We are a small workshop that builds flying test models to order for university laboratories. One laboratory studies how a bird without a vertical tail slows down, turns and perches. It needs a finless, unpowered glider whose outer wing panels change their dihedral in flight, each by itself, with a flap on each panel and an elevator. It is thrown by hand and caught on a bare hand.

It flies indoors in still air at 15 to 30 °C. Cameras track reflective balls of 6 to 8 mm, which the laboratory supplies and which must stay in view from above. A ground computer sends commands over a 2.4 GHz radio link. The laboratory's chargers take single 3.7 V lithium cells. Missed catches are common, so a broken outer panel must be exchanged between flights.

| Need | Target or limit |
|---|---|
| Volume | 5 a year |
| Flying mass | at most 55 g |
| Span with level panels; length | at most 470 mm; 400 mm |
| Glide speed, panels level or raised | at most 6 m/s |
| Panel dihedral, from level | at least 10° down to 40° up |
| Panel speed under load | at least 300°/s |
| Flap and elevator travel under load | at least 20° each way |
| Pull-up | 3 g |
| Running time on one charge | 0.3 h at a mean of 1 W |
| Tracking balls | at least 3 on each panel and 3 on the body |
| Panel exchange | 15 min, with no adhesive to cure |
| Cost of parts and tooling | about €600 per aircraft |

## Design

**Slow enough for a hand**

Low mass and ample wing area keep the speed down. I size the aircraft at 50 g, or 0.49 N, with 378 cm² of wing: 419 mm span and 95 mm chord. At a lift coefficient of 0.8 it glides at √(2 × 0.49 / (1.2 × 0.0378 × 0.8)) = 5.2 m/s. With both panels at 45° their lift leans inward, and the same sum gives 5.7 m/s.

A 3 g pull-up puts 1.47 N on the wing, or 39 Pa. Each outer panel of 112 cm² then lifts 0.44 N. Since lift fades toward the tip, this acts about 55 mm from the hinge, which makes 24 N mm. For the flap hinges I allow 5 N mm and for the elevator 6 N mm.

**Where to cut the wing**

Hinging each half at the root would give the cleanest wing, but 0.74 N at about 90 mm is 66 N mm, too much for a servo of a few grams. I put the hinges 82 mm from the centreline and leave 127.5 mm outboard. Using the full 470 mm of span would gain about 0.3 m/s and raise the hinge moment to about 31 N mm. I keep the shorter panel.

The fixed centre section is a V of 11° a side.

**Turning a panel with a 3.7 g servo**

The servo stalls at 65 N mm and turns at 1000°/s. I allow 0.4 of stall for lasting load, or 26 N mm. Driving the hinge directly would leave almost nothing over 24 N mm, and the servo's plastic bushes would carry the panel. There is speed to spare, so an 8 mm arm drives a 12 mm horn through a 25 mm rod. This gives 39 N mm lasting and 97 N mm peak in mid-travel, where the leverage is lowest.

The panel moves from 15° down to 45° up while the arm turns 97° of the servo's 120°. The slowest place is 45° up, where the leverage is 2.07. With 24 N mm on the panel it still turns at about 395°/s, taking servo speed to fall evenly with torque.

**A hinge that opens without glue**

Tape would make the lightest joint, but this one carries the whole panel and has to come apart. Two hinges 60 mm apart share one 0.8 mm steel wire, pushed in from behind. Its bent leg clicks into a catch on the centre rib.

The axis lies 1.2 mm under the foam, so no part of the hinge stands above the wing. The upper edges close as a panel rises. A gap of 2.6 mm leaves a little over 0.4 mm at 45°.

**Flaps that travel with their panel**

A flap servo in the body would need a rod across the dihedral hinge, and every panel movement would disturb the flap. A 1.9 g servo on each panel avoids this, and only its lead crosses, in a slack loop between two hooks. A 7 mm arm on a 10 mm horn gives 0.4 × 16 × 10/7 = 9 N mm lasting, against 5 needed. The same servo moves the elevator, which needs 6. Tape hinges serve here, since these small moments spread along the whole edge.

**Thin foam, stiffened from below**

A framework covered in film could be lighter, but it takes more handwork and fingers go through it. I use 1.5 mm foam sheet, cambered hot over one form. A sheet bends cleanly one way only, so a level strip about 15 mm wide joins the two halves of the V. No double-curved mould is needed.

Two upright plywood spars, 1.5 × 4 mm, carry the centre section. At the strut clips the moment is 0.44 N × 114 mm + 0.23 N × 30 mm = 57 N mm. Shared by both spars (8 mm³) it is 7 MPa; plywood on edge breaks above about 25. In each panel a 2 × 2 mm carbon tube with a 1 mm bore starts in a socket right over the dihedral horn. There 24 N mm over 1.28 mm³ is 19 MPa, and such carbon breaks above 600.

**One spine for angles and balance**

Separate mounts on the boom would each have to be aligned by hand. One printed nylon keel instead places cell, receiver, wing struts, elevator servo and pushrod guide, and with the tail mount it sets 6° between wing and tail.

The cell sits at the very front of the pod, because the long tail needs balancing. It has little room to shift, so a shelf under it takes up to three stainless weights of 0.53 g. Each moves the balance about 0.8 mm; one is fitted.

Out there a bare cell would also take the first blow of a missed catch, and a crushed lithium pouch can catch fire, even later on the charger. A bumper of expanded polypropylene, glued over the pod's bow, therefore reaches about 40 mm ahead of it. At the brief's 6 m/s the blow is 0.05 × 6² / 2 = 0.9 J, or 30 N on average if the foam gives way by 30 mm. On the roughly 140 mm² of pod behind it that is 0.21 MPa, about what foam of 0.03 g/cm³ bears when crushed by half. Above the pod's rim the bumper ends 5 mm ahead of the pouch. Below the rim the blow goes through the pod into the keel, and there the pod's wall comes within 2 mm of the pouch. Whether the thin pod bears it without touching the pouch is still to be shown: before any aircraft goes to the laboratory, the bumper must keep a dummy pouch free of dents when the glider hits a wall nose first at 6 m/s.

**Tail on a 2 mm boom**

The length limit allows a tail of 108 cm² with its centre of lift about 213 mm behind the balance point. The tail volume is 108 × 21.3 / (378 × 9.5) = 0.64. Two 1 mm carbon rods stiffen the 1 mm tailplane, and a 1.4 mm tube spreads the horn's torque along the elevator.

If the tail were loaded at 39 Pa like the wing, it would carry 0.42 N. At the rear strut, 183 mm ahead, that bends the boom with 77 N mm, or 60 MPa. Against 600 MPa it is strong enough, but this length alone lets the tail move about 5 mm.

The elevator's 1 mm carbon pushrod passes through a guide 56 mm behind its servo, which keeps it from bowing sideways. It must be free to rise and fall there, so upright its whole 216 mm counts: it buckles at π² × 130,000 × 0.049 / 216² = 1.3 N, against at most 0.75 N for the elevator's 6 N mm. A stalled servo can bow it; preventing that takes a 1.5 mm rod.

**Power, radio and leads**

A 0.135 Ah cell holds 0.5 Wh, and the run takes 0.3 Wh. All servos stalled draw 1.5 A, within the 2 A plug. Pulling that plug stops everything, so there is no switch. The receiver's board has five servo sockets, but no radio, controller or regulator in the model yet. All leads run below the wing, where they cannot hide the tracking balls.

**Making five a year**

Injection moulds would swallow the cost aim. Keel, tail mount and hinge ribs are sintered in PA12, and the ribs' pin bores are drilled afterwards. Foam, plywood, horns and weights are laser cut, and wires are bent. The nose pod is drawn over a plug, so its sides taper. The bumper is cut from block foam, and its hollow is ground out to fit the pod. Servos, carbon and cell are stock goods.

**Building and repair**

Boom, keel and tail mount are glued first, then the elevator servo, receiver and tail. The elevator rod's front lap is closed with servo and elevator at neutral. Spars, centre ribs and dihedral servos form a frame that takes the centre foam, and this wing slides into the keel's clips. The finished panels follow. The servo plugs go in before the pod, while a finger can still back the receiver's rails. The bumper is glued over the pod's bow. Cell and weights come last.

To exchange a panel, one frees the pin, takes off the servo arm, unhooks the rod, pulls the flap servo's plug, peels off the tape that holds its lead under the centre wing and slips the lead out of the centre rib's hook.

**Check against the brief**

- Volume: met; no process here needs more than five a year.
- Mass: met as drawn. It is 44.5 g with sheet foam of about 0.06 g/cm³ and 50.5 g with sheet foam of 0.15. That leaves 4.5 g for the missing radio parts.
- Span and length: met, at 419 and about 387 mm, bumper included.
- Glide speed: to be tested; worked out at 5.2 to 5.7 m/s.
- Panel dihedral: met, 15° down to 45° up.
- Panel speed: met, about 395°/s at the slowest place.
- Flap travel: 25° each way at the linkage; under load to be tested.
- Elevator travel: 30° at the horn. Thin foam and spar may give way by up to 6° under load, which leaves about 24°; to be tested.
- Pull-up at 3 g: servo torques and the spar stresses above are met; the printed struts and ribs, the foam and its glue joints are to be tested.
- Running time: met, using 0.3 of 0.5 Wh.
- Charging: a single 3.7 V cell, as the chargers take; the laboratory must still name their plug.
- Radio link at 2.4 GHz: not shown; the board's radio parts and aerial must be chosen and laid out.
- Air at 15 to 30 °C: met; such cells charge at 0 to 45 °C.
- Tracking balls: met, three on each panel and three on the body, one of them on the tail.
- Panel exchange: no glue at the joint; the 15 minutes are to be tested. The new plug goes in with the pod on, so the rails cannot be backed by a finger; if they give, they need deeper ribs.
- Cost: not shown; parts and tooling must be priced against €600. Stock servos, one camber form and parts without moulds serve it.

Weak spots still open: the springy boom, and a balance point estimated only 7 mm ahead of neutral with dense foam. The flaps may lose their effect near 100 Pa of dynamic pressure, against about 20 Pa in the glide and 49 Pa in the pull-up. The bumper adds about 7 cm² of flank far ahead of the balance point, with no fin behind to answer it in yaw. All four need flight tests over a net. Failing them, the boom needs a thicker tube, the nose more weight, the flaps a stiffener and the bumper a lower front.

design.py (build123d, millimetres) builds the pieces and their assembly, and ends with product, the parts list, where each made piece names the folder of its shop programs. Its other words: bodies: what moves as one, the first standing still; joins: how the copies of a body hold; joints: a tree, each at 0 in the pose drawn; loops: pins that close a linkage; cables: drawn only; order: each copy with the way it comes from, and how far; show: about six seconds of the product at work; stands: false if it is held, hung or bolted down; flexes: a piece that bends as the hinge; yearly: how many are made in a year; spec: the ratings, loads, sizes and flows of such a product; drives: what moves each axis; balances: it walks, flies, swims or balances. Part 1 of 2:

FILE: design.py
"""Finless perching glider with two articulated wing panels, two flaps and an elevator.

x runs along the span to the pilot's left, y toward the tail, z up. Handed pieces are drawn for the left side and mirrored.
"""

import math
from collections import namedtuple

from build123d import *


LEFT_DIHEDRAL, RIGHT_DIHEDRAL = 29, 12  # above level
DIHEDRAL_RANGE = (-15, 45)
FLAP_THROW = 25  # each way
ELEVATOR_UP = 25
ELEVATOR_THROW = 30  # each way

# ---------------------------------------------------------------- wing
# A "station" is a length along the upper skin from the leading edge; a "depth" is taken square to the skin.
FOAM = 1.5  # polystyrene foam sheet
SKIN = 96  # unrolled, for a chord of 95
NOSE_R, NOSE_TURN = 60, 25  # drooped leading edge
CREST = 2  # straight between the two radii
BACK_R, BACK_TURN = 600, 4.5  # straight from here to the trailing edge
ENTRY = 23.7  # slope of the skin at the leading edge
INCIDENCE = 6  # chord to tailplane
VEE, ROOT_R = 11, 80  # fixed dihedral of the centre wing, and its radius at the root
# Foam sheet bends one way only: the round root is a level strip glued between two halves, all three tangent to ROOT_R
HALF_RUN = 68  # from the root radius to the hinge
RECESS_W, RECESS_D, RECESS_R = 30, 2, 4  # in the centre wing's trailing edge
HINGE_GAP = 2.6  # the edges clear by 0.4 at full dihedral
RELIEF, RELIEF_TO = 0.7, 22  # each side of the gap opens by this toward the leading edge
PANEL_SPAN = 127.5  # hinge to tip
LEAD_SWEEP, TRAIL_SWEEP = 3.5, 3  # the panel narrows by these at the tip
TIP_R, TIP_Y = 330, 78  # the raked tip, and where it reaches furthest
TIP_LEAD_R, TIP_TRAIL_R = 26, 6
CUT_LEAN = 8  # about midway between the skin's slopes at the leading and trailing edges; the cut edges stand square to it
FLAP_FROM, FLAP_TO, FLAP_STATION = 26, 97, 80
FLAP_SLIT, FLAP_GAP = 1.2, 1
FLAP_HORN_X = 63
SPAR_YS = (19.6, 76.5)  # one through the dihedral servos' posts, one on the rear strut
SPAR_T, SPAR_DEPTH, SPAR_KEY, SPAR_SHORT = 1.5, 4, 1, 3.5  # plywood; deeper by the key between the rear strut's seats; ends this short of the hinge
PANEL_SPAR_FROM, PANEL_SPAR_L = 2.5, 105  # the boom's tube, in line with the dihedral horn
LUG_STATIONS, LUG_W, LUG_L, LUG_SUNK = (40, 70), 1.2, 4, 0.2  # each hinge rib has two lugs in notches of the foam's edge

# ---------------------------------------------------------------- tail
TAIL_FOAM = 1
TAIL_SPAR, TAIL_SPAR_L, TAIL_SPAR_YS = 1, 150, (-20.4, -2.7)  # square carbon rods under the tailplane, at its centre of lift and at its hinge
TAIL_CRADLE = 12  # length of the mount's groove for each rod
ELEVATOR_SPAR, ELEVATOR_SPAR_BORE, ELEVATOR_SPAR_L, ELEVATOR_SPAR_Y = 1.4, 0.8, 160, 7.7  # square carbon tube that spreads the horn's torque
TAIL_Y, TAIL_ABOVE = 282, 10.5  # elevator hinge: behind the wing's leading edge, above the floor
TAIL_SPAN, TAIL_ROOT, TAIL_TIP = 183, 53, 24
TAIL_NOSE_R, TAIL_CORNER_R = 30, 1.5
TAIL_SLOT_W, TAIL_SLOT_FROM, TAIL_SLOT_TO, TAIL_SLOT_R = 4, -38, -6, 0.8
ELEVATOR_ROOT, ELEVATOR_TIP, ELEVATOR_TAPER, ELEVATOR_GAP = 23.5, 21, 1.5, 0.8
NOTCH_X, NOTCH_W, NOTCH_D = -20, 8, 4

# ---------------------------------------------------------------- boom, and places along the keel
BOOM, BOOM_BORE = 2, 1  # pultruded square carbon tube
BOOM_FROM, BOOM_TO = -20, 275  # its ends butt against the keel and the tail mount
BOOM_SLOPE = 8  # falls toward the tail
WING_ABOVE_BOOM = 41
SADDLE, SADDLE_L = 4, 3  # outside of the forks that grip the boom, and the length of a short one
GLUE_PLAY, WALL = 0.1, 0.8  # glue line a side; wall of printed pieces
LEAD_IN = 0.3
TRAY_Y, FRONT_STRUT_Y, DECK_Y, ELEVATOR_SERVO_Y, REAR_STRUT_Y = -13, 8, 31, 66, 79
GUIDE_Y = 122
STRUT_ROD, BRACE_ROD, STRUT_SADDLE = 2, 1.5, 8
FRONT_LEG, REAR_LEG, REAR_ARM = (5, 2.6), (5, 3.4), (3, 2.4)  # fore and aft, at the foot and at the head
CLIP_X, CLIP_W, CLIP_TOP, CLIP_UNDER, CLIP_PLAY = 7.5, 14, 2.8, 8, 0.1  # wing clips; CLIP_X from the root radius
CLIP_LIP, CLIP_FLARE = 1, 0.6  # the lip's thickness, and the lead-in under it
CENTRE_CLIP_W, CENTRE_CLIP_TOP, CENTRE_CLIP_SLIT = 12, 2.2, 1.5
BRACE_AT = 0.45  # share of the leg at which the inner brace meets it
STRUT_SUNK = 1.6  # legs and braces run on this far, so that their whole section enters the clips' pads
REAR_SEAT_W, REAR_SEAT_T, REAR_STEM = 4, 1.2, 20
TRAY = (10, 18, 5)  # width, length, height above the boom's axis
TRIM_SIDE, TRIM_T, TRIM_R = 7.5, 1.2, 1  # trim weight of 0.53 g
TRIM_COUNT, TRIM_SHELF_Z = 1, 3  # none to three under the cell's nose; each brings the balance 0.8 forward
RAIL, RAIL_Y = (4, 22, 3.2), 28.5  # under each row of the receiver's sockets: width, length, height
BULKHEAD_YS = (20, 37)  # carry the rails and the pod
GUIDE_SLOT, GUIDE_T = (1.8, 6), 1.8

# ---------------------------------------------------------------- nose pod, in the boom's frame
POD_WALL, POD_RIM, POD_LIP, POD_END = 0.45, 10, 1.3, 47
POD_PLAN = [(0, -40.2), (4.4, -39.3), (7.7, -35.2), (10.6, -26.5), (14, -12), (16.6, 7), (17.4, 24), (15, 60)]  # half the rim, inside its lip
POD_LINES = [(POD_RIM, 0, 0), (6.5, 0.6, 1.4), (2.5, 2.2, 5.5), (-1, 5, 11.5), (-4, 10, 21)]  # height; inside the rim at the side and at the bow
BUMPER_FROM, BUMPER_TO, BUMPER_W, BUMPER_Z, BUMPER_CHAMFER = -83, -30, 22, (-2, 15), 4  # soft foam; low enough for cell and plug to pass over it

# ---------------------------------------------------------------- dihedral hinge
KNUCKLE_STATIONS, AXIS_DROP = (24, 84), 1.2  # the axis lies this far under the foam
PIN_D, PIN_PROUD, PIN_LEG, PIN_TURN = 0.8, 1, 8.5, 80  # one music wire through both forks, pushed in from behind; its leg points inboard
CATCH_AT, CATCH_L, CATCH_BARB = 6.5, 6, 0.4  # the leg clicks into a catch this far from the axis; a fingernail frees it to change a panel
KNUCKLE_D, FORK_L, CHEEK_L = 2.6, 8, 2.2
KNUCKLE_PLAYS = (0.3, 0.6)  # a side: the front fork locates the panel, the rear one lets it float
FORK_BORE, KNUCKLE_BORE, EYE_BORE = 0.85, 0.9, 0.9  # push fit, running fit, dihedral pushrod
DRILL_STOCK = 0.01  # a side, on top of the 0.1 to 0.2 by which sintered bores come out small
RIB_FROM, RIB_TO = 19, 89  # the ribs end at their forks, where the drill's nut needs room
RIB_IN, RIB_W, RIB_DEPTH = 1.6, 4.5, 2
SERVO_DROP, SERVO_RAIL_W, SERVO_RAIL_DEPTH = 4, 5, 3  # the servo hangs under the front spar, from a rail glued behind it
POST_W, POST_L, POST_NECK, EARS_Y = 3.6, 4, 3.4, -2
HORN_EYE_R = 1.8
SPAR_SOCKET_L = 12  # leads the horn's moment into the panel's spar
STUB_TO, STUB_T, STUB_DEPTH = 77, 1, 2.5  # leads the flap's moment into that spar
HOOK_YS = {-1: 41, 1: 28}  # hold the flap lead's loop, inboard and outboard of the hinge
HOOK_L, HOOK_GAP, HOOK_DROP, HOOK_MOUTH = 3.2, 1.4, 0.8, 0.5  # the lead is pushed in edgewise through the mouth

# ---------------------------------------------------------------- servos and linkages
Servo = namedtuple("Servo", "length width down up boss ears pitch spline arm blade wire")
BIG = Servo(length=20, width=8.5, down=11, up=4, boss=2.5, ears=27.5, pitch=24, spline=3.9, arm=8, blade=1.2, wire=0.8)  # 3.7 g class
SMALL = Servo(length=16, width=8, down=9, up=3.5, boss=2, ears=22, pitch=19.5, spline=3.2, arm=7, blade=1, wire=0.6)  # 1.9 g class
EAR_T, EAR_HOLE, SPLINE_H, SPLINE_TEETH, SPLINE_DEPTH = 1.2, 1.8, 2.6, 15, 0.25
HUB_GAP, HUB_H, HUB_WALL = 0.4, 3.2, 0.9
ARM_SCREW, ARM_SCREW_L, ARM_SCREW_HEAD = 1.4, 4, (2.6, 0.8)  # M1.4
EAR_SCREW, EAR_SCREW_L, EAR_SCREW_HEAD, EAR_PILOT = 1.6, 5, (3, 1), 1.3  # thread-forming
SEAT_PLAY, CHEEK_H, SEAT_DROP = 0.2, 3, 1.5  # the flap servo lies this far under the camber
DIHEDRAL_SERVO_X, DIHEDRAL_HORN, DIHEDRAL_ROD, DIHEDRAL_ROD_SLOPE = -24, 12, 25, 10
FLAP_SERVO_STATION, FLAP_HORN, FLAP_ROD = 23, 10, 56
ELEVATOR_HORN, ELEVATOR_ROD, ELEVATOR_X = 10, 216, -7
ROD_PLAY, ROD_END_PLAY, ROD_TAIL, ROD_BEND = 0.1, 0.2, 1.5, 2.5  # in the hole, along it, free end, radius in wire diameters
CARBON_D, WIRE_END_L, WIRE_LAP, SHRINK_L, SHRINK_T = 1, 16, 10, 8, 0.15
HORN_T, HORN_SLOT = 1, 1.1
FLAP_TAB, FLAP_FIN = (6, 11.5), 5.5  # the horn's tab, behind the hinge; its tip above the flap
ELEVATOR_TAB, ELEVATOR_HEEL = (5, 12), 21
SHOULDER = 1.5

# ---------------------------------------------------------------- cell, receiver, markers, tape
CELL_L, CELL_W, CELL_H, CELL_CAP, CELL_Y = 35, 10.5, 7, 8, -36.5
CELL_PLUG, CELL_NOSE = (5.5, 8, 3), (3.2, 4, 2)  # two pins at 1.25; what stands out, and what goes in
VELCRO, FOAM_TAPE = 2, 1
BOARD_W, BOARD_L, BOARD_T, BOARD_R = 26, 34, 0.8, 2
SOCKET_X, SOCKET_YS = 10, (-10.2, -2.8, 4.6)
SOCKET, SOCKET_ROOM, PLUG_HEAD = (5, 2.9, 4.25), (4, 1.9, 3.4), (5, 2.8, 2)  # JST SH, three pins at 1.0
PLUG_GRIP = 0.04  # a plug is this much wider than its socket
LEAD_HOLE, LEAD_PITCH, LEAD_Y = 0.7, 4, -14.5  # the cell's lead is soldered through these from below
STRAIN_HOLE, STRAIN_X = 1.15, 7  # it first goes down through these, which take its pull
SERVO_CORE_D, CELL_CORE_D = 0.6, 0.8  # AWG 32 and AWG 28, over the insulation
MARKER_D, SMALL_MARKER_D, MARKER_FLAT = 7.9, 6.4, 0.9
LEFT_MARKERS = [(32, 5.5), (115, 28)]  # from the hinge, station
RIGHT_MARKERS = [(7, 5), (110, 16), (117, 63)]
LEFT_SMALL_MARKER, CENTRE_SMALL_MARKER, ROOT_MARKER_STATION = (13, 93), (61, 92.5), 46
TAIL_MARKER_Y = -23
TAPE_T, TAPE_W = 0.08, 9
HINGE_FILM = 0.025  # takes 0.5 N mm of the elevator's servo at full throw
LEAD_TAPE, CENTRE_TAPE_AT, PANEL_TAPE_AT = 6, (36, 63), (22, 48)  # holds the flap's lead under the foam; x and station
EDGE_PATCH, EDGE_PATCH_XS = 10, (50, 26)  # left, right; from the root radius
SKIN_PATCH, SKIN_PATCH_X, SKIN_PATCH_STATIONS = 14, 40, (52, 66)

MID, LOW, HIGH = Align.CENTER, Align.MIN, Align.MAX


def sin(degrees):
    return math.sin(math.radians(degrees))


def cos(degrees):
    return math.cos(math.radians(degrees))


def tan(degrees):
    return math.tan(math.radians(degrees))


def heading(a, b):
    return math.degrees(math.atan2(b[1] - a[1], b[0] - a[0]))


def polar(at, length, degrees):
    return at[0] + length * cos(degrees), at[1] + length * sin(degrees)


# ---------------------------------------------------------------- the wing's section
NOSE_END = NOSE_R * math.radians(NOSE_TURN)
BACK_START = NOSE_END + CREST
BACK_END = BACK_START + BACK_R * math.radians(BACK_TURN)


def slope(station):
    """Angle of the skin to the chord."""
    back = min(max(station, BACK_START), BACK_END) - BACK_START
    return ENTRY - math.degrees(min(station, NOSE_END) / NOSE_R + back / BACK_R)


def skin(station, depth=0):
    """Place (y, z) in the section; the leading edge is the origin and the chord lies along y."""
    at, start = (0, 0), 0
    for end, radius in ((NOSE_END, NOSE_R), (BACK_START, 0), (BACK_END, BACK_R), (math.inf, 0)):
        a, b = slope(start), slope(min(station, end))
        at = polar(at, 2 * radius * sin((a - b) / 2) if radius else min(station, end) - start, (a + b) / 2)
        if station <= end:
            return polar(at, depth, b - 90)
        start = end


def band(start, end, top, bottom, plane=Plane.YZ):
    """Section of a layer that follows the skin between two stations and two depths."""
    stations = [start, *(s for s in (NOSE_END, BACK_START, BACK_END) if start < s < end), end]
    with BuildSketch(plane) as layer:
        with BuildLine():
            for depth in (top, bottom):
                for a, b in zip(stations, stations[1:]):
                    if abs(slope(a) - slope(b)) < 1e-9:
                        Line(skin(a, depth), skin(b, depth))
                    else:
                        ThreePointArc(skin(a, depth), skin((a + b) / 2, depth), skin(b, depth))
            for s in (start, end):
                Line(skin(s, top), skin(s, bottom))
        make_face()
    return layer.sketch


def on_skin(x, station, depth=0):
    """Frame on the skin: y along it, z out of it."""
    return Pos(x, *skin(station, depth)) * Rot(slope(station), 0, 0)


def plan_y(station, depth=FOAM / 2):
    """Where a place in the section lies in the plan of a wing piece."""
    y, z = skin(station, depth)
    return y + z * tan(CUT_LEAN)


def spar_place(y):
    """In the wing's frame: the middle of a spar's upper edge, which touches the foam."""
    return Pos(0, y, min(z for at, z in (skin(s / 10, FOAM) for s in range(SKIN * 10)) if abs(at - y) <= SPAR_T / 2))


def mirrored(place, way=-1):
    """The same place on the right side, for a piece that is mirrored or symmetric in x (way -1) or symmetric in y (way 1)."""
    p = Plane(place)
    origin, x_dir, z_dir = (Vector(-v.X, v.Y, v.Z) for v in (p.origin, p.x_dir, p.z_dir))
    return Plane(origin, x_dir * way, z_dir).location


def point(place, x=0, y=0, z=0):
    return (place * Pos(x, y, z)).position


# ---------------------------------------------------------------- frames
CHORD = skin(SKIN)[0]
BOOM_Z = (BOOM_TO + WALL) * sin(BOOM_SLOPE) + SADDLE / 2 * cos(BOOM_SLOPE)  # the tail mount touches the floor
ON_BOOM = Pos(0, 0, BOOM_Z) * Rot(-BOOM_SLOPE, 0, 0)
WING = Pos(0, 0, BOOM_Z + WING_ABOVE_BOOM) * Rot(-INCIDENCE, 0, 0)
BOOM_IN_WING = WING.inverse() * ON_BOOM
HALF = Pos(0, 0, ROOT_R) * Rot(0, -VEE, 0) * Pos(0, 0, -ROOT_R)  # the straight part of the left half, in the wing
KNUCKLES = [skin(s, FOAM + AXIS_DROP) for s in KNUCKLE_STATIONS]
KNUCKLE_YS = (0, math.dist(*KNUCKLES))
AXIS = Pos(0, *KNUCKLES[0]) * Rot(heading(*KNUCKLES), 0, 0)  # y along the hinge, from the front knuckle
SECTION_AT_AXIS = Plane(AXIS.inverse() * Plane.YZ.location)
HINGE = WING * HALF * Pos(HALF_RUN, 0, 0) * AXIS
TAIL = Pos(0, TAIL_Y, TAIL_ABOVE)  # on the elevator's axis, in the upper face
TAIL_IN_BOOM = ON_BOOM.inverse() * TAIL
SPARS = [spar_place(y) for y in SPAR_YS]

# Linkages lie in planes whose z is the servo's shaft; places in them are (x, y).
MID_DIHEDRAL = sum(DIHEDRAL_RANGE) / 2
DIHEDRAL_SHAFT = (DIHEDRAL_SERVO_X, SERVO_DROP + BIG.width / 2)
DIHEDRAL_EYE = 90 - DIHEDRAL_ROD_SLOPE + MID_DIHEDRAL - VEE  # the horn stands square to its pushrod in the middle of the range
ELEVATOR_SHAFT = (ELEVATOR_SERVO_Y, -(SADDLE + SMALL.width) / 2)
ELEVATOR_PLANE = Plane((ELEVATOR_X, 0, 0), (0, 1, 0), (-1, 0, 0)).location


def arm_height(servo):
    """Middle of the arm's blade above the underside of the ears."""
    return servo.up + servo.boss + HUB_GAP + HUB_H - servo.blade / 2


def case_middle(servo):
    return (servo.width - servo.length) / 2


def ear_holes(servo):
    return [case_middle(servo) + way * servo.pitch / 2 for way in (-1, 1)]


def seat_length():
    return SMALL.length + 2 * (SEAT_PLAY + WALL + 0.1)


def rod_offset(servo):
    """From the middle of the arm's blade to the pushrod's run."""
    return (servo.blade + ROD_END_PLAY) / 2 + ROD_BEND * servo.wire


DIHEDRAL_PLANE = Plane((0, EARS_Y + arm_height(BIG), 0), (1, 0, 0), (0, 1, 0))
PANEL_SPAR = on_skin(0, KNUCKLE_STATIONS[0] + DIHEDRAL_PLANE.origin.Y, FOAM)  # in the panel, on the foam's underside
CARBON_Z = rod_offset(SMALL) + (SMALL.wire + CARBON_D) / 2
FLAP_SEAT_STATION = FLAP_SERVO_STATION + case_middle(SMALL)
FLAP_SEAT_X = FLAP_HORN_X - arm_height(SMALL) - SMALL.down / 2
FLAP_SEAT = on_skin(FLAP_SEAT_X, FLAP_SEAT_STATION, FOAM + SEAT_DROP) * Pos(0, -case_middle(SMALL), 0)  # on the seat's floor, over the servo's shaft
FLAP_SHAFT = tuple(point(FLAP_SEAT, z=-SMALL.width / 2))[1:]
Linkage = namedtuple("Linkage", "case arm rod eye")


def linkage(plane, servo, shaft, case_turn, eye, rod, elbow):
    """Places of the servo, its arm and the pushrod when the horn's eye lies at the given point."""
    eye = tuple(point(plane.inverse(), *eye))[:2]
    span = math.dist(shaft, eye)
    turn = heading(shaft, eye) + elbow * math.degrees(math.acos((servo.arm**2 + span**2 - rod**2) / (2 * servo.arm * span)))
    tip = polar(shaft, servo.arm, turn)
    foot = plane * Pos(*shaft, -arm_height(servo))
    return Linkage(foot * Rot(0, 0, case_turn), foot * Rot(0, 0, turn), plane * Pos(*tip) * Rot(0, 0, heading(tip, eye)), plane * Pos(*eye))


Side = namedtuple("Side", "half hinge rib panel flap seat lift trim")


def wing_side(dihedral, right=False):
    """Frames of one side of the wing at a dihedral angle; lift moves the panel, trim its flap."""
    rib = HINGE * Rot(0, VEE - dihedral, 0)
    panel = rib * AXIS.inverse()
    flap = panel * on_skin(FLAP_HORN_X, FLAP_STATION)
    seat = panel * FLAP_SEAT
    eye = point(rib * DIHEDRAL_PLANE.location, *polar((0, 0), DIHEDRAL_HORN, DIHEDRAL_EYE))
    lift = linkage(HINGE * DIHEDRAL_PLANE.location, BIG, DIHEDRAL_SHAFT, 0, eye, DIHEDRAL_ROD, 1)
    trim = linkage(panel * Plane.YZ.offset(FLAP_HORN_X).location, SMALL, FLAP_SHAFT, slope(FLAP_SEAT_STATION), point(flap, z=-FLAP_HORN), FLAP_ROD, -1)
    frames = (WING * HALF, HINGE, rib, panel, flap, seat)
    if right:
        return Side(*map(mirrored, frames), *(Linkage(*(mirrored(p, 1) for p in link)) for link in (lift, trim)))
    return Side(*frames, lift, trim)


LEFT, RIGHT = wing_side(LEFT_DIHEDRAL), wing_side(RIGHT_DIHEDRAL, right=True)
ELEVATOR = TAIL * Rot(ELEVATOR_UP, 0, 0)
PITCH = linkage(ON_BOOM * ELEVATOR_PLANE, SMALL, ELEVATOR_SHAFT, 0, point(ELEVATOR, ELEVATOR_X, 0, ELEVATOR_HORN), ELEVATOR_ROD, -1)
BOARD = ON_BOOM * Pos(0, DECK_Y, RAIL[2] + FOAM_TAPE)
TRIM_Y = TRAY_Y - TRAY[1] / 2 - TRIM_SIDE / 2 - GLUE_PLAY
CELL = ON_BOOM * Pos(0, CELL_Y, TRAY[2] + VELCRO)
# On the board: left dihedral, left flap, right dihedral, right flap, elevator; x and y, and the turn that puts the pins inboard.
SOCKETS = [(way * SOCKET_X, y, -90 * way) for way, ys in ((1, SOCKET_YS[:2]), (-1, SOCKET_YS)) for y in ys]


# ================================================================ foam pieces
def cambered(plan):
    """The wing's sheet, cut to a plan."""
    with BuildPart() as sheet:
        extrude(band(-3, SKIN + 3, 0, FOAM), PANEL_SPAN + 3, both=True)
        extrude(plan, NOSE_R, dir=(0, -sin(CUT_LEAN), cos(CUT_LEAN)), both=True, mode=Mode.INTERSECT)
    return sheet.part


def seam(way):
    """Plan of the edge at which the root strip (way 1) and the left half (way -1) meet; glue fills the V under it."""
    points = [(way * (ROOT_R - skin(s)[1]) * tan(VEE / 2), plan_y(s, 0)) for s in (0, NOSE_END / 2, NOSE_END, SKIN)]
    with BuildLine() as edge:
        nose = ThreePointArc(*points[:3])
        TangentArc(*points[2:], tangent=nose % 1)
    return edge.wire()


def lug_notches(hinge_x):
    with BuildSketch() as notches:
        for station in LUG_STATIONS:
            front, back = (plan_y(station + way * (LUG_L / 2 + GLUE_PLAY)) for way in (-1, 1))
            with Locations((hinge_x, front)):
                Rectangle(2 * (RIB_IN + LUG_W), back - front, align=(MID, LOW))
    return notches.sketch


def root_plan():
    left, right = seam(1), seam(-1)
    with BuildSketch() as plan:
        with BuildLine():
            add([left, right])
            for end in (0, 1):
                Line(left @ end, right @ end)
        make_face()
        with Locations((0, CHORD - RECESS_D)):
            Rectangle(RECESS_W, 2 * RECESS_R, align=(MID, LOW), mode=Mode.SUBTRACT)
    return plan.sketch


def centre_plan():
    """Outline of the centre wing's left half on its chord plane, from the root strip to the hinge."""
    inner, end = seam(-1), HALF_RUN - HINGE_GAP / 2
    with BuildSketch() as plan:
        with BuildLine():
            add(inner)
            Polyline(inner @ 0, (end - RELIEF, 0), (end, RELIEF_TO), (end, CHORD), inner @ 1)
        make_face()
        with Locations((-ROOT_R * sin(VEE), CHORD - RECESS_D)):
            RectangleRounded(RECESS_W, 4 * RECESS_R, RECESS_R, align=(MID, LOW), mode=Mode.SUBTRACT)
        add(lug_notches(HALF_RUN), mode=Mode.SUBTRACT)
    return plan.sketch


def make_wing_root():
    return cambered(root_plan())


def make_left_centre_wing():
    return cambered(centre_plan())


def make_right_centre_wing():
    return mirror(make_left_centre_wing(), Plane.YZ)


def trailing_edge(x):
    return CHORD - TRAIL_SWEEP * x / PANEL_SPAN


def panel_plan():
    """Outline of the left panel on its chord plane, from the hinge outward."""
    root = HINGE_GAP / 2
    with BuildSketch() as plan:
        Polygon((root + RELIEF, 0), (PANEL_SPAN + 1, LEAD_SWEEP), (PANEL_SPAN + 1, trailing_edge(PANEL_SPAN + 1)),
                (root, trailing_edge(root)), (root, RELIEF_TO), align=None)
        with Locations(Location((PANEL_SPAN - TIP_R, TIP_Y), 180)):
            Circle(TIP_R, mode=Mode.INTERSECT)
        for end, radius in ((0, TIP_LEAD_R), (-1, TIP_TRAIL_R)):
            fillet(plan.vertices().filter_by_position(Axis.X, FLAP_TO, 2 * PANEL_SPAN).sort_by(Axis.Y)[end], radius)
        with Locations((FLAP_FROM - FLAP_SLIT / 2, plan_y(FLAP_STATION - FLAP_GAP / 2))):
            Rectangle(FLAP_TO - FLAP_FROM + FLAP_SLIT, CHORD, align=(LOW, LOW), mode=Mode.SUBTRACT)
        add(lug_notches(0), mode=Mode.SUBTRACT)
    return plan.sketch


def make_left_panel():
    return cambered(panel_plan())


def make_right_panel():
    return mirror(make_left_panel(), Plane.YZ)


def horn_slot(x, tab):
    with BuildSketch() as slot:
        with Locations((x, sum(tab) / 2)):
            Rectangle(HORN_SLOT, tab[1] - tab[0] + HORN_SLOT - HORN_T)
    return slot.sketch


def make_flap():
    """Origin at the horn, on the hinge line, in the middle of the sheet. Turned over, it serves the right side."""
    ends = (FLAP_FROM + FLAP_SLIT / 2, FLAP_TO - FLAP_SLIT / 2)
    hinge_y = skin(FLAP_STATION)[0]
    with BuildPart() as flap:
        with BuildSketch():
            Polygon(*[(x - FLAP_HORN_X, FLAP_GAP / 2) for x in ends], *[(x - FLAP_HORN_X, trailing_edge(x) - hinge_y) for x in ends[::-1]], align=None)
            add(horn_slot(0, FLAP_TAB), mode=Mode.SUBTRACT)
        extrude(amount=FOAM / 2, both=True)
    return flap.part


def make_tailplane():
    half, back = TAIL_SPAN / 2, -ELEVATOR_GAP / 2
    with BuildPart() as tailplane:
        with BuildSketch() as plan:
            Polygon((-half, back), (-half, -TAIL_TIP), (0, -TAIL_ROOT), (half, -TAIL_TIP), (half, back), align=None)
            nose, tips = plan.vertices().group_by(Axis.Y)[:2]
            fillet(nose, TAIL_NOSE_R)
            fillet(tips, TAIL_CORNER_R)
            with Locations((0, TAIL_SLOT_FROM)):
                RectangleRounded(TAIL_SLOT_W, TAIL_SLOT_TO - TAIL_SLOT_FROM, TAIL_SLOT_R, align=(MID, LOW), mode=Mode.SUBTRACT)
        extrude(amount=-TAIL_FOAM)
    return tailplane.part


def make_elevator():
    half, front = TAIL_SPAN / 2, ELEVATOR_GAP / 2
    tip = half - ELEVATOR_TAPER
    with BuildPart() as elevator:
        with BuildSketch() as plan:
            with BuildLine():
                Polyline((-tip, ELEVATOR_TIP), (-half, front), (half, front), (tip, ELEVATOR_TIP))
                ThreePointArc((tip, ELEVATOR_TIP), (0, ELEVATOR_ROOT), (-tip, ELEVATOR_TIP))
            make_face()
            fillet(plan.vertices().group_by(Axis.Y)[-1], TAIL_CORNER_R)
            with Locations((NOTCH_X, 0)):
                Rectangle(NOTCH_W, 2 * NOTCH_D, mode=Mode.SUBTRACT)
            add(horn_slot(ELEVATOR_X, ELEVATOR_TAB), mode=Mode.SUBTRACT)
        extrude(amount=TAIL_FOAM, dir=(0, 0, -1))
    return elevator.part


# ================================================================ nose pod
def pod_hull(lines, wall=0):
    """Loft through waterlines, each the rim drawn inward. It runs on past the pod's open end."""
    beam = max(x for x, y in POD_PLAN)
    bow, stern = POD_PLAN[0][1], POD_PLAN[-1][1]
    with BuildPart() as hull:
        for z, inset, rake in lines:
            narrow = 1 - (inset + wall) / beam
            front, back = bow + rake + wall, stern - (POD_RIM - z) / 4 + wall
            half = [(x * narrow, front + (y - bow) * (back - front) / (stern - bow)) for x, y in POD_PLAN]
            with BuildSketch(Plane.XY.offset(z)):
                with BuildLine():
                    side = Spline(*[(-x, y) for x, y in half[:0:-1]], *half)
                    Line(side @ 1, side @ 0)
                make_face()
        loft()
    return hull.part


def pod_room(above, play=0):
    """The inside of the pod, carried on above the rim."""
    deepest = POD_LINES[-1][1]
    return pod_hull([(POD_RIM + above, -above / 12, -above / 8), *((z + POD_WALL * inset / deepest, inset, rake) for z, inset, rake in POD_LINES)], POD_WALL + play)


def make_nose_pod():
    with BuildPart() as pod:
        add(pod_hull(POD_LINES))
        add(pod_hull([(z, -POD_LIP, -POD_LIP) for z in (POD_RIM - POD_WALL, POD_RIM)]))
        add(pod_room(3), mode=Mode.SUBTRACT)
        split(bisect_by=Plane.XZ.offset(-POD_END), keep=Keep.TOP)
    return pod.part


def make_nose_bumper():
    """Soft block ahead of the cell, hollowed to sit on the pod's bow under its lip. In the boom's frame."""
    bottom, top = BUMPER_Z
    lip_y, lip_z = POD_PLAN[0][1] - POD_LIP - GLUE_PLAY, POD_RIM - POD_WALL - GLUE_PLAY / 2
    with BuildPart() as bumper:
        with BuildSketch(Plane.YZ):
            Polygon((BUMPER_FROM, bottom), (BUMPER_TO, bottom), (BUMPER_TO, lip_z), (lip_y, lip_z), (lip_y, top), (BUMPER_FROM, top), align=None)
        extrude(amount=BUMPER_W / 2, both=True)
        chamfer(bumper.faces().sort_by(Axis.Y)[0].edges(), BUMPER_CHAMFER)
        add(pod_hull(POD_LINES, -GLUE_PLAY / 2), mode=Mode.SUBTRACT)
    return bumper.part


# ================================================================ printed fittings
def boom_way(start, end):
    """Channel for the boom, open below, with a lead-in. Its lips grip the boom without play; it widens by a glue line toward its roof, against which the boom is glued flat."""
    half = [(BOOM / 2 + GLUE_PLAY, BOOM / 2), (BOOM / 2, -BOOM / 2), (BOOM / 2 + LEAD_IN, -SADDLE / 2), (BOOM / 2 + LEAD_IN, -2 * SADDLE)]
    with BuildPart() as way:
        with BuildSketch(Plane.XZ.offset(-start)):
            Polygon(*half[::-1], *[(-x, z) for x, z in half], align=None)
        extrude(amount=end - start, dir=(0, 1, 0))
    return way.part


def strut_rod(a, b, width, depths=None):
    """Round, or drawn out fore and aft to a depth at each end."""
    plane, length = Plane(a, x_dir=(b - a).cross(Vector(0, 1, 0)), z_dir=b - a), (b - a).length
    with BuildPart() as rod:
        if depths:
            for along, depth in zip((0, length), depths):
                with BuildSketch(plane.offset(along)):
                    SlotOverall(depth, width, rotation=90)
            loft(ruled=True)
        else:
            with Locations(plane):
                Cylinder(width / 2, length, align=(MID, MID, LOW))
    return rod.part


def wing_clip(width, top, slit=0):
    """Clip round the leading edge: a flared half-oval lip above the foam and a longer pad under it."""
    with BuildPart() as clip:
        extrude(band(-2.5, CLIP_UNDER, -CLIP_PLAY - CLIP_LIP, FOAM + WALL), width, both=True)
        extrude(band(-3, CLIP_UNDER + 1, -CLIP_PLAY, FOAM), width, both=True, mode=Mode.SUBTRACT)
        with BuildSketch(Plane.YZ):
            Polygon(skin(top - 2, 0), skin(top, 0), skin(top, -CLIP_PLAY - CLIP_FLARE), align=None)
        extrude(amount=width, both=True, mode=Mode.SUBTRACT)
        with Locations((0, -CLIP_PLAY, -FOAM / 2 - 0.2)):
            Box(width, 1, FOAM + 1.6, align=(MID, HIGH, MID))
        with BuildSketch(Plane.XY.offset(-NOSE_R / 6)):
            with Locations((0, -1)):
                Ellipse(width / 2 - 0.1, CLIP_UNDER)
            with Locations((0, -1)):
                Rectangle(2 * width, 2 * CLIP_UNDER, align=(MID, HIGH), mode=Mode.SUBTRACT)
        extrude(amount=NOSE_R / 3, mode=Mode.INTERSECT)
        with BuildSketch(on_skin(0, 0, FOAM / 2)):
            Rectangle(2 * width, 4 * CLIP_UNDER)
            with Locations((0, -1.5)):
                Ellipse(width / 2 + 0.2, top + 1, mode=Mode.SUBTRACT)
            if slit:
                with Locations((0, 0.3)):
                    Rectangle(slit, CLIP_UNDER, align=(MID, LOW))
        extrude(amount=CLIP_UNDER, mode=Mode.SUBTRACT)
    return clip.part


def front_strut():
    """Braced V from the boom to three clips on the leading edge; in the wing's frame."""
    under = skin(1.6, FOAM + WALL + 0.5)
    foot, head, crown = point(BOOM_IN_WING, BOOM / 2 - 0.2, FRONT_STRUT_Y, BOOM / 2), point(HALF, CLIP_X - 2, *under), Vector(0, *under)
    knee, top = foot + (head - foot) * BRACE_AT, crown + Vector(1.5, 0, 0)
    with BuildPart() as strut:
        add(strut_rod(foot, head + (head - foot).normalized() * STRUT_SUNK, STRUT_ROD, FRONT_LEG))
        add(strut_rod(knee, top + (top - knee).normalized() * STRUT_SUNK, BRACE_ROD))
        for clip in (HALF * Pos(CLIP_X, 0, 0), Pos()):  # both end within the pads
            extrude(clip * band(-3, CLIP_UNDER, 0, FOAM + WALL / 2), CLIP_W / 2, both=True, mode=Mode.SUBTRACT)
        add(strut_rod(crown + Vector(3, 0, -0.3), head - Vector(0, 0, 0.4), BRACE_ROD))
        add(HALF * Pos(CLIP_X, 0, 0) * wing_clip(CLIP_W, CLIP_TOP))
        mirror(about=Plane.YZ)
        add(wing_clip(CENTRE_CLIP_W, CENTRE_CLIP_TOP, CENTRE_CLIP_SLIT))
    return strut.part


def rear_strut():
    """Y from the boom to two seats for the rear spar, each a ledge and a wall in front of it; in the wing's frame."""
    seat = SPARS[1] * HALF * Pos(CLIP_X, -SPAR_T / 2 - GLUE_PLAY, -SPAR_DEPTH)
    foot, head = point(BOOM_IN_WING, 0, REAR_STRUT_Y, BOOM / 2), point(seat, 0, SPAR_T / 2, -REAR_SEAT_T - 0.3)
    fork = foot + (Vector(0, head.Y, head.Z) - foot).normalized() * REAR_STEM
    with BuildPart() as strut:
        add(strut_rod(fork, head, STRUT_ROD, REAR_ARM))
        with Locations(seat * Pos(0, -REAR_SEAT_T, 0)):
            Box(REAR_SEAT_W, 2 * REAR_SEAT_T + SPAR_T, 2 * REAR_SEAT_T, align=(MID, LOW, HIGH))
            Box(REAR_SEAT_W, REAR_SEAT_T, SPAR_DEPTH - 0.5, align=(MID, LOW, LOW))
        add(strut_rod(foot, fork + (fork - foot).normalized() * 1.5, STRUT_ROD + 0.6, REAR_LEG))
        split(bisect_by=Plane.YZ, keep=Keep.TOP)
        mirror(about=Plane.YZ)
    return strut.part


def cell_tray():
    """The cell's tray on a web, and a lower shelf ahead of it for the trim weights."""
    width, length, height = TRAY
    front, shelf = TRAY_Y - length / 2, TRIM_SIDE + 1
    with BuildPart() as tray:
        with BuildSketch(Plane.XY.offset(height)):
            with Locations((0, TRAY_Y)):
                RectangleRounded(width, length, 1)
        extrude(amount=-WALL)
        with Locations((0, TRAY_Y, BOOM / 2)):
            Box(1.2, length, height - BOOM / 2, align=(MID, MID, LOW))
        with Locations((0, front + WALL, TRIM_SHELF_Z - WALL)):
            Box(shelf, shelf + WALL, WALL, align=(MID, HIGH, LOW))
            Box(shelf, WALL, height - TRIM_SHELF_Z + WALL / 2, align=(MID, HIGH, LOW))
    return tray.part


def receiver_deck():
    """Bulkheads that the pod is glued to. The rear two centre the board and carry a rail under each row of its sockets."""
    width, length, height = RAIL
    with BuildPart() as deck:
        with Locations(*[(0, y, height + FOAM_TAPE + BOARD_T) for y in BULKHEAD_YS]):
            Box(2 * BOARD_W, WALL, 2 * POD_RIM, align=(MID, MID, HIGH))
        with Locations((0, TRAY_Y, TRAY[2] - WALL / 2)):
            Box(TRAY[0] - 1, WALL, 2 * POD_RIM, align=(MID, MID, HIGH))
        add(pod_room(3, GLUE_PLAY / 2), mode=Mode.INTERSECT)
        with Locations((0, DECK_Y, height)):
            Box(BOARD_W + 2 * SEAT_PLAY, BOARD_L, POD_RIM, align=(MID, MID, LOW), mode=Mode.SUBTRACT)
        with Locations((-SOCKET_X, RAIL_Y, height), (SOCKET_X, RAIL_Y, height)):
            Box(width, length, WALL, align=(MID, MID, HIGH))
            Box(WALL, BULKHEAD_YS[1] - BULKHEAD_YS[0], 3 * WALL, align=(MID, MID, HIGH))
    return deck.part


def seat_section():
    """U for a small servo, on the YZ plane: the floor's upper face at z = 0, the servo's shaft over y = 0."""
    inside = SMALL.length + 2 * SEAT_PLAY
    with BuildSketch(Plane.YZ) as section:
        with Locations((case_middle(SMALL), -WALL)):
            Rectangle(seat_length(), WALL + CHEEK_H, align=(MID, LOW))
        with Locations((case_middle(SMALL), 0)):
            Rectangle(inside, CHEEK_H, align=(MID, LOW), mode=Mode.SUBTRACT)
        chamfer(section.vertices().group_by(Axis.Y)[-1].sort_by(Axis.X)[1:3], LEAD_IN)
    return section.sketch


def flap_servo_seat():
    """Its back follows the foam's camber, and the servo hangs under it. Origin on its floor, over the servo's shaft."""
    section, half = Plane(FLAP_SEAT.inverse() * Plane.YZ.offset(FLAP_SEAT_X).location), seat_length() / 2
    with BuildPart() as seat:
        with Locations((0, case_middle(SMALL), 0)):
            Box(SMALL.down, seat_length(), 2 * SEAT_DROP, align=(MID, MID, LOW))
        extrude(Rot(0, 180, 0) * seat_section(), SMALL.down / 2, both=True)
        extrude(band(FLAP_SEAT_STATION - half - 2, FLAP_SEAT_STATION + half + 2, -2 * FOAM, FOAM, section), SMALL.down, both=True, mode=Mode.SUBTRACT)
        with BuildSketch():
            with Locations((0, case_middle(SMALL))):
                RectangleRounded(SMALL.down - 4, seat_length() - 6, 1)
        extrude(amount=2 * SEAT_DROP, mode=Mode.SUBTRACT)
    return seat.part


def pushrod_guide():
    """Post with an upright slot, in which the elevator's pushrod rises and falls with the servo's arm."""
    eye = (ELEVATOR_X - CARBON_Z, SMALL.arm - ELEVATOR_SHAFT[1])
    width, height = GUIDE_SLOT
    with BuildPart() as guide:
        with BuildSketch(Plane.XZ):
            Polygon((0.6, BOOM / 2 + 0.4), (eye[0] + width / 2 + 0.3, eye[1] - height / 2 + 1), (eye[0] - 0.2, eye[1] - height / 2 - 0.4), (0.2 - SADDLE / 2, 0.2), align=None)
            with Locations(eye):
                SlotOverall(height + 2 * WALL, width + 2 * WALL, rotation=90)
                SlotOverall(height, width, rotation=90, mode=Mode.SUBTRACT)
        extrude(amount=GUIDE_T / 2, both=True)
    return guide.part


def make_keel():
    """One spine sets the places of cell, receiver, both wing struts, elevator servo and pushrod guide, and the wing's incidence. In the boom's frame."""
    nose, servo_y = BOOM_FROM - WALL, ELEVATOR_SERVO_Y + case_middle(SMALL)
    saddles = [(nose + SADDLE_L / 2, SADDLE_L), (TRAY_Y, SADDLE_L), (FRONT_STRUT_Y, STRUT_SADDLE), *((y, SADDLE_L) for y in BULKHEAD_YS),
               (servo_y, SMALL.length - 4), (REAR_STRUT_Y, STRUT_SADDLE), (GUIDE_Y, SADDLE_L)]
    with BuildPart() as keel:
        with Locations((0, nose, BOOM / 2)):
            Box(BOOM, GUIDE_Y - nose, (SADDLE - BOOM) / 2, align=(MID, LOW, LOW))
        for y, length in saddles:
            with Locations((0, y, 0)):
                Box(SADDLE, length, SADDLE)
        add(cell_tray())
        add(receiver_deck())
        add(BOOM_IN_WING.inverse() * front_strut())
        add(BOOM_IN_WING.inverse() * rear_strut())
        extrude(Pos(ELEVATOR_X + arm_height(SMALL), ELEVATOR_SERVO_Y, SADDLE / 2) * seat_section(), SMALL.down, dir=(1, 0, 0))
        add(Pos(0, GUIDE_Y, 0) * pushrod_guide())
        add(boom_way(BOOM_FROM, BOOM_TO), mode=Mode.SUBTRACT)
    return keel.part


def make_tail_mount():
    """Two saddles carry a level frame with a groove for each spar. Keys in the tailplane's slot locate it, and a post bears a marker. In the tailplane's frame."""
    boom, under = TAIL_IN_BOOM.inverse(), -TAIL_FOAM - WALL
    ys = (TAIL_IN_BOOM.position.Y + TAIL_SLOT_FROM - 2, BOOM_TO + WALL - SADDLE_L / 2)
    fore, aft = (point(boom, 0, y, BOOM / 2 + WALL / 2) for y in ys)
    front, key, post = TAIL_SLOT_FROM - 4, TAIL_SLOT_W - 2 * GLUE_PLAY, 2.2
    with BuildPart() as mount:
        with BuildSketch(Plane.XY.offset(under)):
            with Locations((0, front)):
                RectangleRounded(TAIL_SLOT_W + 3, TAIL_SPAR_YS[1] + TAIL_SPAR - front, 1, align=(MID, LOW))
            with Locations((0, TAIL_SLOT_FROM + 2.5)):
                Rectangle(TAIL_SLOT_W, TAIL_SLOT_TO - TAIL_SLOT_FROM - 5, align=(MID, LOW), mode=Mode.SUBTRACT)
            with Locations((0, TAIL_MARKER_Y)):
                Rectangle(TAIL_SLOT_W, 4)
        extrude(amount=WALL)
        with BuildSketch(Plane.XY.offset(-TAIL_FOAM)):
            with Locations((0, TAIL_SLOT_FROM + GLUE_PLAY + 1), (0, TAIL_SLOT_TO - GLUE_PLAY - 1)):
                RectangleRounded(key, 2, TAIL_SLOT_R)
        extrude(amount=WALL)
        with Locations((0, TAIL_MARKER_Y, under)):
            Box(key, 4, TAIL_FOAM + WALL + 0.2, align=(MID, MID, LOW))
        with Locations((0, fore.Y, fore.Z)):
            Box(post, post, under + WALL / 2 - fore.Z, align=(MID, MID, LOW))
        for y in TAIL_SPAR_YS:
            add(strut_rod(aft, Vector(0, y, under - WALL / 2), STRUT_ROD))
            with Locations((0, y, -TAIL_FOAM)):
                Box(TAIL_CRADLE, TAIL_SPAR + 2 * (GLUE_PLAY + WALL), TAIL_SPAR + WALL, align=(MID, MID, HIGH))
                Box(TAIL_CRADLE, TAIL_SPAR + 2 * GLUE_PLAY, TAIL_SPAR, align=(MID, MID, HIGH), mode=Mode.SUBTRACT)
        with Locations(*[boom * Pos(0, y, 0) for y in ys]):
            Box(SADDLE, SADDLE_L, SADDLE)
        add(boom * boom_way(GUIDE_Y, BOOM_TO), mode=Mode.SUBTRACT)
    return mount.part


def rib_bar(way, knuckles, bore):
    """What both hinge ribs share, in the hinge's frame: a flange under the foam with two lugs, a web, the lead's hook, and knuckles, each a place y and a length."""
    with BuildPart() as rib:
        extrude(Pos(way * RIB_IN, 0, 0) * band(RIB_FROM, RIB_TO, FOAM, FOAM + 2 * RIB_DEPTH, SECTION_AT_AXIS), WALL, dir=(way, 0, 0))
        split(bisect_by=Plane.XY.offset(-RIB_DEPTH), keep=Keep.TOP)
        extrude(Pos(way * RIB_IN, 0, 0) * band(RIB_FROM, RIB_TO, FOAM, FOAM + WALL, SECTION_AT_AXIS), RIB_W, dir=(way, 0, 0))
        for station in LUG_STATIONS:
            with BuildSketch(Plane(AXIS.inverse() * on_skin(way * (RIB_IN + LUG_W / 2), station, LUG_SUNK) * Plane.YZ.location)) as lug:
                Rectangle(LUG_L, FOAM + WALL / 2 - LUG_SUNK, align=(MID, HIGH))
                chamfer(lug.vertices().group_by(Axis.Y)[-1], LEAD_IN)
            extrude(amount=LUG_W / 2, both=True)
        with BuildSketch(Plane.YZ.offset(way * (RIB_IN + RIB_W))):
            with Locations((HOOK_YS[way], AXIS_DROP)):
                Rectangle(HOOK_L + 2 * WALL, AXIS_DROP + HOOK_DROP + HOOK_GAP + WALL, align=(MID, HIGH))
            with Locations((HOOK_YS[way], -HOOK_DROP)):
                Rectangle(HOOK_L, HOOK_GAP, align=(MID, HIGH), mode=Mode.SUBTRACT)
                Rectangle(HOOK_L, HOOK_MOUTH, align=(LOW, HIGH), mode=Mode.SUBTRACT)
        extrude(amount=-way * WALL)
        for y, length in knuckles:
            with BuildSketch(Plane.XZ.offset(-y)):
                Circle(KNUCKLE_D / 2)
                with Locations((way * (RIB_IN + WALL) / 2, -KNUCKLE_D / 2)):
                    Rectangle(RIB_IN + WALL, KNUCKLE_D / 2 + 0.3, align=(MID, LOW))
            extrude(amount=length / 2, both=True)
            with Locations(Plane((0, y + length / 2, 0), z_dir=(0, 1, 0))):
                CounterSinkHole(bore / 2 - DRILL_STOCK, bore / 2 + LEAD_IN / 2, length, 60)
    return rib.part


CHEEKS = [(y + way * (FORK_L - CHEEK_L) / 2, CHEEK_L) for y in KNUCKLE_YS for way in (-1, 1)]
PANEL_KNUCKLES = [(y, FORK_L - 2 * (CHEEK_L + play)) for y, play in zip(KNUCKLE_YS, KNUCKLE_PLAYS)]
POST_XS = [DIHEDRAL_SERVO_X + x for x in ear_holes(BIG)]
PIN_FROM, PIN_TO = -FORK_L / 2 - PIN_PROUD, KNUCKLE_YS[1] + FORK_L / 2 + ROD_BEND * PIN_D


def pin_catch():
    """Jaw on the rib's flange, and a sprung tongue whose barb closes behind the hinge pin's leg. In the pin's frame."""
    side, jaw, mouth = (PIN_D + ROD_PLAY) / 2, 1.7, 2 * PIN_D
    barb = PIN_D - CATCH_BARB - side
    with BuildPart() as catch:
        with BuildSketch(Plane.XY.offset(-CATCH_AT)):
            with Locations((-jaw, PIN_TO - CATCH_L)):
                Rectangle(jaw + side + WALL, CATCH_L + mouth, align=(LOW, LOW))
            with Locations((0, PIN_TO)):
                Polygon((-side, 2 * WALL - CATCH_L), (side, 2 * WALL - CATCH_L), (side, side), (barb, side), (barb, PIN_D),
                        (side + 0.1, mouth), (-side - LEAD_IN, mouth), (-side, PIN_D), align=None, mode=Mode.SUBTRACT)
        extrude(amount=-WALL)
        with Locations((-jaw, PIN_TO - CATCH_L, -CATCH_AT)):
            Box(jaw - side, CATCH_L / 2 + WALL, RIB_W / 2, align=(LOW, LOW, LOW))
    return catch.part


def make_left_centre_rib():
    """Hinge forks with the pin's catch, sockets for both spars, and a rail with two posts for the dihedral servo."""
    far, rail_station = POST_XS[0] - POST_W / 2, KNUCKLE_STATIONS[0] + EARS_Y - WALL
    ends = [(HALF * Pos(HALF_RUN, 0, 0) * AXIS).inverse() * spar * HALF * Pos(HALF_RUN - SPAR_SHORT + GLUE_PLAY, 0, -SPAR_DEPTH) for spar in SPARS]
    with BuildPart() as rib:
        add(rib_bar(-1, CHEEKS, FORK_BORE))
        add(Rot(0, PIN_TURN, 0) * pin_catch())
        extrude(Pos(far, 0, 0) * band(rail_station, rail_station + SERVO_RAIL_W, FOAM, FOAM + WALL, SECTION_AT_AXIS), -far - RIB_IN - RIB_W, dir=(1, 0, 0))
        with Locations((far, EARS_Y, WALL / 2)):
            Box(-far - RIB_IN - RIB_W / 2, POST_NECK / 2, SERVO_RAIL_DEPTH, align=(LOW, HIGH, HIGH))
        with Locations(*[(x, EARS_Y, -DIHEDRAL_SHAFT[1]) for x in POST_XS]):
            Box(POST_W, POST_NECK, DIHEDRAL_SHAFT[1] + WALL / 2, align=(MID, HIGH, LOW))
        with Locations(*[(x, EARS_Y - POST_L / 2, -DIHEDRAL_SHAFT[1]) for x in POST_XS]):
            Cylinder(POST_W / 2, POST_L, rotation=(90, 0, 0))
            Cylinder(EAR_PILOT / 2, POST_L, rotation=(90, 0, 0), mode=Mode.SUBTRACT)
        for end in ends:
            with Locations(end * Pos(WALL, 0, -WALL)):
                Box(RIB_W, SPAR_T + 2 * (GLUE_PLAY + WALL), SPAR_DEPTH + WALL / 2, align=(HIGH, MID, LOW))
            with Locations(end):
                Box(HALF_RUN, SPAR_T + 2 * GLUE_PLAY, 2 * SPAR_DEPTH, align=(HIGH, MID, LOW), mode=Mode.SUBTRACT)
    return rib.part


def make_right_centre_rib():
    return mirror(make_left_centre_rib(), Plane.YZ)

def make_left_panel_rib():
    """Hinge knuckles, and the dihedral horn under a socket for the panel's spar. A bar along the spar places the flap servo's seat and a stub rib to the flap.."""
    eye, spar = polar((0, 0), DIHEDRAL_HORN, DIHEDRAL_EYE), AXIS.inverse() * PANEL_SPAR
    groove, stub_x = BOOM + 2 * GLUE_PLAY, FLAP_SEAT_X + SMALL.down / 4
    with BuildPart() as rib:
        add(rib_bar(1, PANEL_KNUCKLES, KNUCKLE_BORE))
        with Locations(spar * Pos(RIB_IN, 0, -GLUE_PLAY)):
            Box(SPAR_SOCKET_L, groove + 2 * WALL, BOOM + WALL, align=(LOW, MID, HIGH))
        with Locations(spar * Pos(RIB_IN, -groove / 2, -GLUE_PLAY)):
            Box(stub_x - RIB_IN, WALL, BOOM, align=(LOW, HIGH, HIGH))
        with Locations(spar * Pos(stub_x, groove / 2 + WALL, -2 * GLUE_PLAY)):
            Box(SADDLE_L, groove + 2 * (WALL + 1), BOOM + WALL, align=(MID, HIGH, HIGH))
        add(AXIS.inverse() * FLAP_SEAT * flap_servo_seat())
        extrude(Pos(stub_x, 0, 0) * band(KNUCKLE_STATIONS[0] + DIHEDRAL_PLANE.origin.Y, STUB_TO, FOAM, FOAM + STUB_DEPTH, SECTION_AT_AXIS), STUB_T / 2, both=True)
        with BuildSketch(DIHEDRAL_PLANE):
            Polygon((RIB_IN, 0), (RIB_IN + SPAR_SOCKET_L, 0), (RIB_IN + SPAR_SOCKET_L, WALL + 0.5), (RIB_IN + RIB_W, 2 * RIB_DEPTH),
                    polar(eye, HORN_EYE_R, 20), polar(eye, HORN_EYE_R, 190), (RIB_IN, RIB_DEPTH), align=None)
            with Locations(eye):
                Circle(HORN_EYE_R)
                Circle(EYE_BORE / 2 - DRILL_STOCK, mode=Mode.SUBTRACT)
        extrude(amount=BIG.blade / 2, both=True)
        with Locations(spar * Pos(PANEL_SPAR_FROM, 0, -BOOM)):
            Box(PANEL_SPAR_L, groove, 2 * BOOM, align=(LOW, MID, LOW), mode=Mode.SUBTRACT)
    return rib.part


def make_right_panel_rib():
    return mirror(make_left_panel_rib(), Plane.YZ)


# ================================================================ flat pieces and wires
def make_spar():
    """Flat; y is the wing's z, the origin the middle of its upper edge. It sets the centre wing's V."""
    def edge(x, down):
        at = point(HALF, x, 0, -down)
        return at.X, at.Z

    end, key, root = HALF_RUN - SPAR_SHORT, CLIP_X - REAR_SEAT_W / 2 - GLUE_PLAY, SPAR_DEPTH + SPAR_KEY
    with BuildPart() as spar:
        with BuildSketch():
            with BuildLine():
                Polyline((0, 0), (ROOT_R * tan(VEE / 2), 0), edge(end, 0), edge(end, SPAR_DEPTH), edge(key, SPAR_DEPTH), edge(key, root), ((ROOT_R + root) * tan(VEE / 2), -root), (0, -root))
                mirror(about=Plane.YZ)
            make_face()
        extrude(amount=SPAR_T / 2, both=True)
    return spar.part


def make_flap_horn():
    """Flat; the origin is the hinge, x runs aft. Its tab goes up through the flap and stands out above it."""
    eye, (front, back) = (0, -FLAP_HORN), FLAP_TAB
    with BuildPart() as horn:
        with BuildSketch() as outline:
            Polygon(polar(eye, HORN_EYE_R, 160), polar(eye, HORN_EYE_R, -55), (back + SHOULDER, -FOAM - 1), (back + SHOULDER, -FOAM), (back, -FOAM),
                    (back, FLAP_FIN), (back - 2, FLAP_FIN), (front, 0), (front, -FOAM), (SHOULDER + 1, -FOAM), align=None)
            fillet(outline.vertices().group_by(Axis.Y)[-1], 0.8)
            with Locations(eye):
                Circle(HORN_EYE_R)
                Circle((SMALL.wire + ROD_PLAY) / 2, mode=Mode.SUBTRACT)
        extrude(amount=HORN_T / 2, both=True)
    return horn.part


def make_elevator_horn():
    """Flat; the origin is the hinge, x runs aft. It stands on the elevator; its tab goes through the slot and forks over the spar."""
    eye, (front, back), bottom = (0, ELEVATOR_HORN), ELEVATOR_TAB, -TAIL_FOAM - ELEVATOR_SPAR
    with BuildPart() as horn:
        with BuildSketch():
            Polygon(polar(eye, HORN_EYE_R, 55), polar(eye, HORN_EYE_R, 210), (front, 0.5), (front, bottom), (back, bottom),
                    (back, 0), (ELEVATOR_HEEL, 0), (ELEVATOR_HEEL, 1), (back - 2, 3), align=None)
            with Locations((ELEVATOR_SPAR_Y, -TAIL_FOAM)):
                Rectangle(ELEVATOR_SPAR + GLUE_PLAY, 2 * ELEVATOR_SPAR, align=(MID, HIGH), mode=Mode.SUBTRACT)
            with Locations(eye):
                Circle(HORN_EYE_R)
                Circle((SMALL.wire + ROD_PLAY) / 2, mode=Mode.SUBTRACT)
        extrude(amount=HORN_T / 2, both=True)
    return horn.part


def make_trim_weight():
    """Its corners are round, since it lies under the cell's pouch."""
    with BuildPart() as weight:
        with BuildSketch():
            RectangleRounded(TRIM_SIDE, TRIM_SIDE, TRIM_R)
        extrude(amount=TRIM_T)
    return weight.part


def z_bend(servo, length, both_ends):
    """Wire that passes through a hole at the origin, along z, and runs on along x: to a second Z-bend, or to a plain end."""
    off, radius = rod_offset(servo), ROD_BEND * servo.wire
    far = [(length, 0, off), (length, 0, -off), (length + radius + ROD_TAIL, 0, -off)] if both_ends else [(length, 0, off)]
    with BuildPart() as wire:
        with BuildLine() as path:
            FilletPolyline((-radius - ROD_TAIL, 0, -off), (0, 0, -off), (0, 0, off), *far, radius=radius)
        with BuildSketch(Plane((-radius - ROD_TAIL, 0, -off), z_dir=(1, 0, 0))):
            Circle(servo.wire / 2)
        sweep(path=path.line)
    return wire.part


def make_dihedral_pushrod():
    return z_bend(BIG, DIHEDRAL_ROD, True)


def make_flap_pushrod():
    return z_bend(SMALL, FLAP_ROD, True)


def make_pushrod_end():
    return z_bend(SMALL, WIRE_END_L, False)


def make_hinge_pin():
    """Along the hinge's y, its leg down z."""
    with BuildPart() as pin:
        with BuildLine() as path:
            FilletPolyline((0, PIN_FROM, 0), (0, PIN_TO, 0), (0, PIN_TO, -PIN_LEG), radius=ROD_BEND * PIN_D)
        with BuildSketch(Plane.XZ.offset(-PIN_FROM)):
            Circle(PIN_D / 2)
        sweep(path=path.line)
    return pin.part


def make_receiver_board():
    """The bare board."""
    with BuildPart() as board:
        with BuildSketch():
            RectangleRounded(BOARD_W, BOARD_L, BOARD_R)
            with Locations((-LEAD_PITCH / 2, LEAD_Y), (LEAD_PITCH / 2, LEAD_Y)):
                Circle(LEAD_HOLE / 2, mode=Mode.SUBTRACT)
            with Locations((-STRAIN_X, LEAD_Y), (STRAIN_X, LEAD_Y)):
                Circle(STRAIN_HOLE / 2, mode=Mode.SUBTRACT)
        extrude(amount=BOARD_T)
    return board.part


# ================================================================ bought pieces
def make_boom():
    with BuildPart() as boom:
        with BuildSketch(Plane.XZ.offset(-BOOM_FROM)):
            Rectangle(BOOM, BOOM)
            Circle(BOOM_BORE / 2, mode=Mode.SUBTRACT)
        extrude(amount=BOOM_FROM - BOOM_TO)
    return boom.part


def square_spar(side, bore, length):
    """Along x; the origin is the middle of its upper face."""
    with BuildPart() as spar:
        with BuildSketch(Plane.YZ):
            with Locations((0, -side / 2)):
                Rectangle(side, side)
                if bore:
                    Circle(bore / 2, mode=Mode.SUBTRACT)
        extrude(amount=length / 2, both=True)
    return spar.part


def make_panel_spar():
    return square_spar(BOOM, BOOM_BORE, PANEL_SPAR_L)


def make_tail_spar():
    return square_spar(TAIL_SPAR, 0, TAIL_SPAR_L)


def make_elevator_spar():
    return square_spar(ELEVATOR_SPAR, ELEVATOR_SPAR_BORE, ELEVATOR_SPAR_L)


def make_elevator_pushrod():
    with BuildPart() as rod:
        with Locations((ELEVATOR_ROD / 2, 0, CARBON_Z)):
            Cylinder(CARBON_D / 2, ELEVATOR_ROD - 2 * (WIRE_END_L - WIRE_LAP), rotation=(0, 90, 0))
    return rod.part


def make_shrink_sleeve():
    """Shrunk round the wire end and the carbon rod beside it."""
    cores = ((rod_offset(SMALL), SMALL.wire), (CARBON_Z, CARBON_D))
    with BuildPart() as sleeve:
        with BuildSketch(Plane.YZ.offset(WIRE_END_L - WIRE_LAP / 2)):
            for grow, mode in ((SHRINK_T, Mode.ADD), (0.02, Mode.SUBTRACT)):
                for z, diameter in cores:
                    with Locations((0, z)):
                        Circle(diameter / 2 + grow, mode=mode)
        extrude(amount=SHRINK_L / 2, both=True)
    return sleeve.part


def spline(servo, z):
    with BuildSketch(Plane.XY.offset(z)) as teeth:
        Polygon(*[polar((0, 0), servo.spline / 2 - SPLINE_DEPTH * (k % 2), 180 * k / SPLINE_TEETH) for k in range(2 * SPLINE_TEETH)], align=None)
    return teeth.sketch
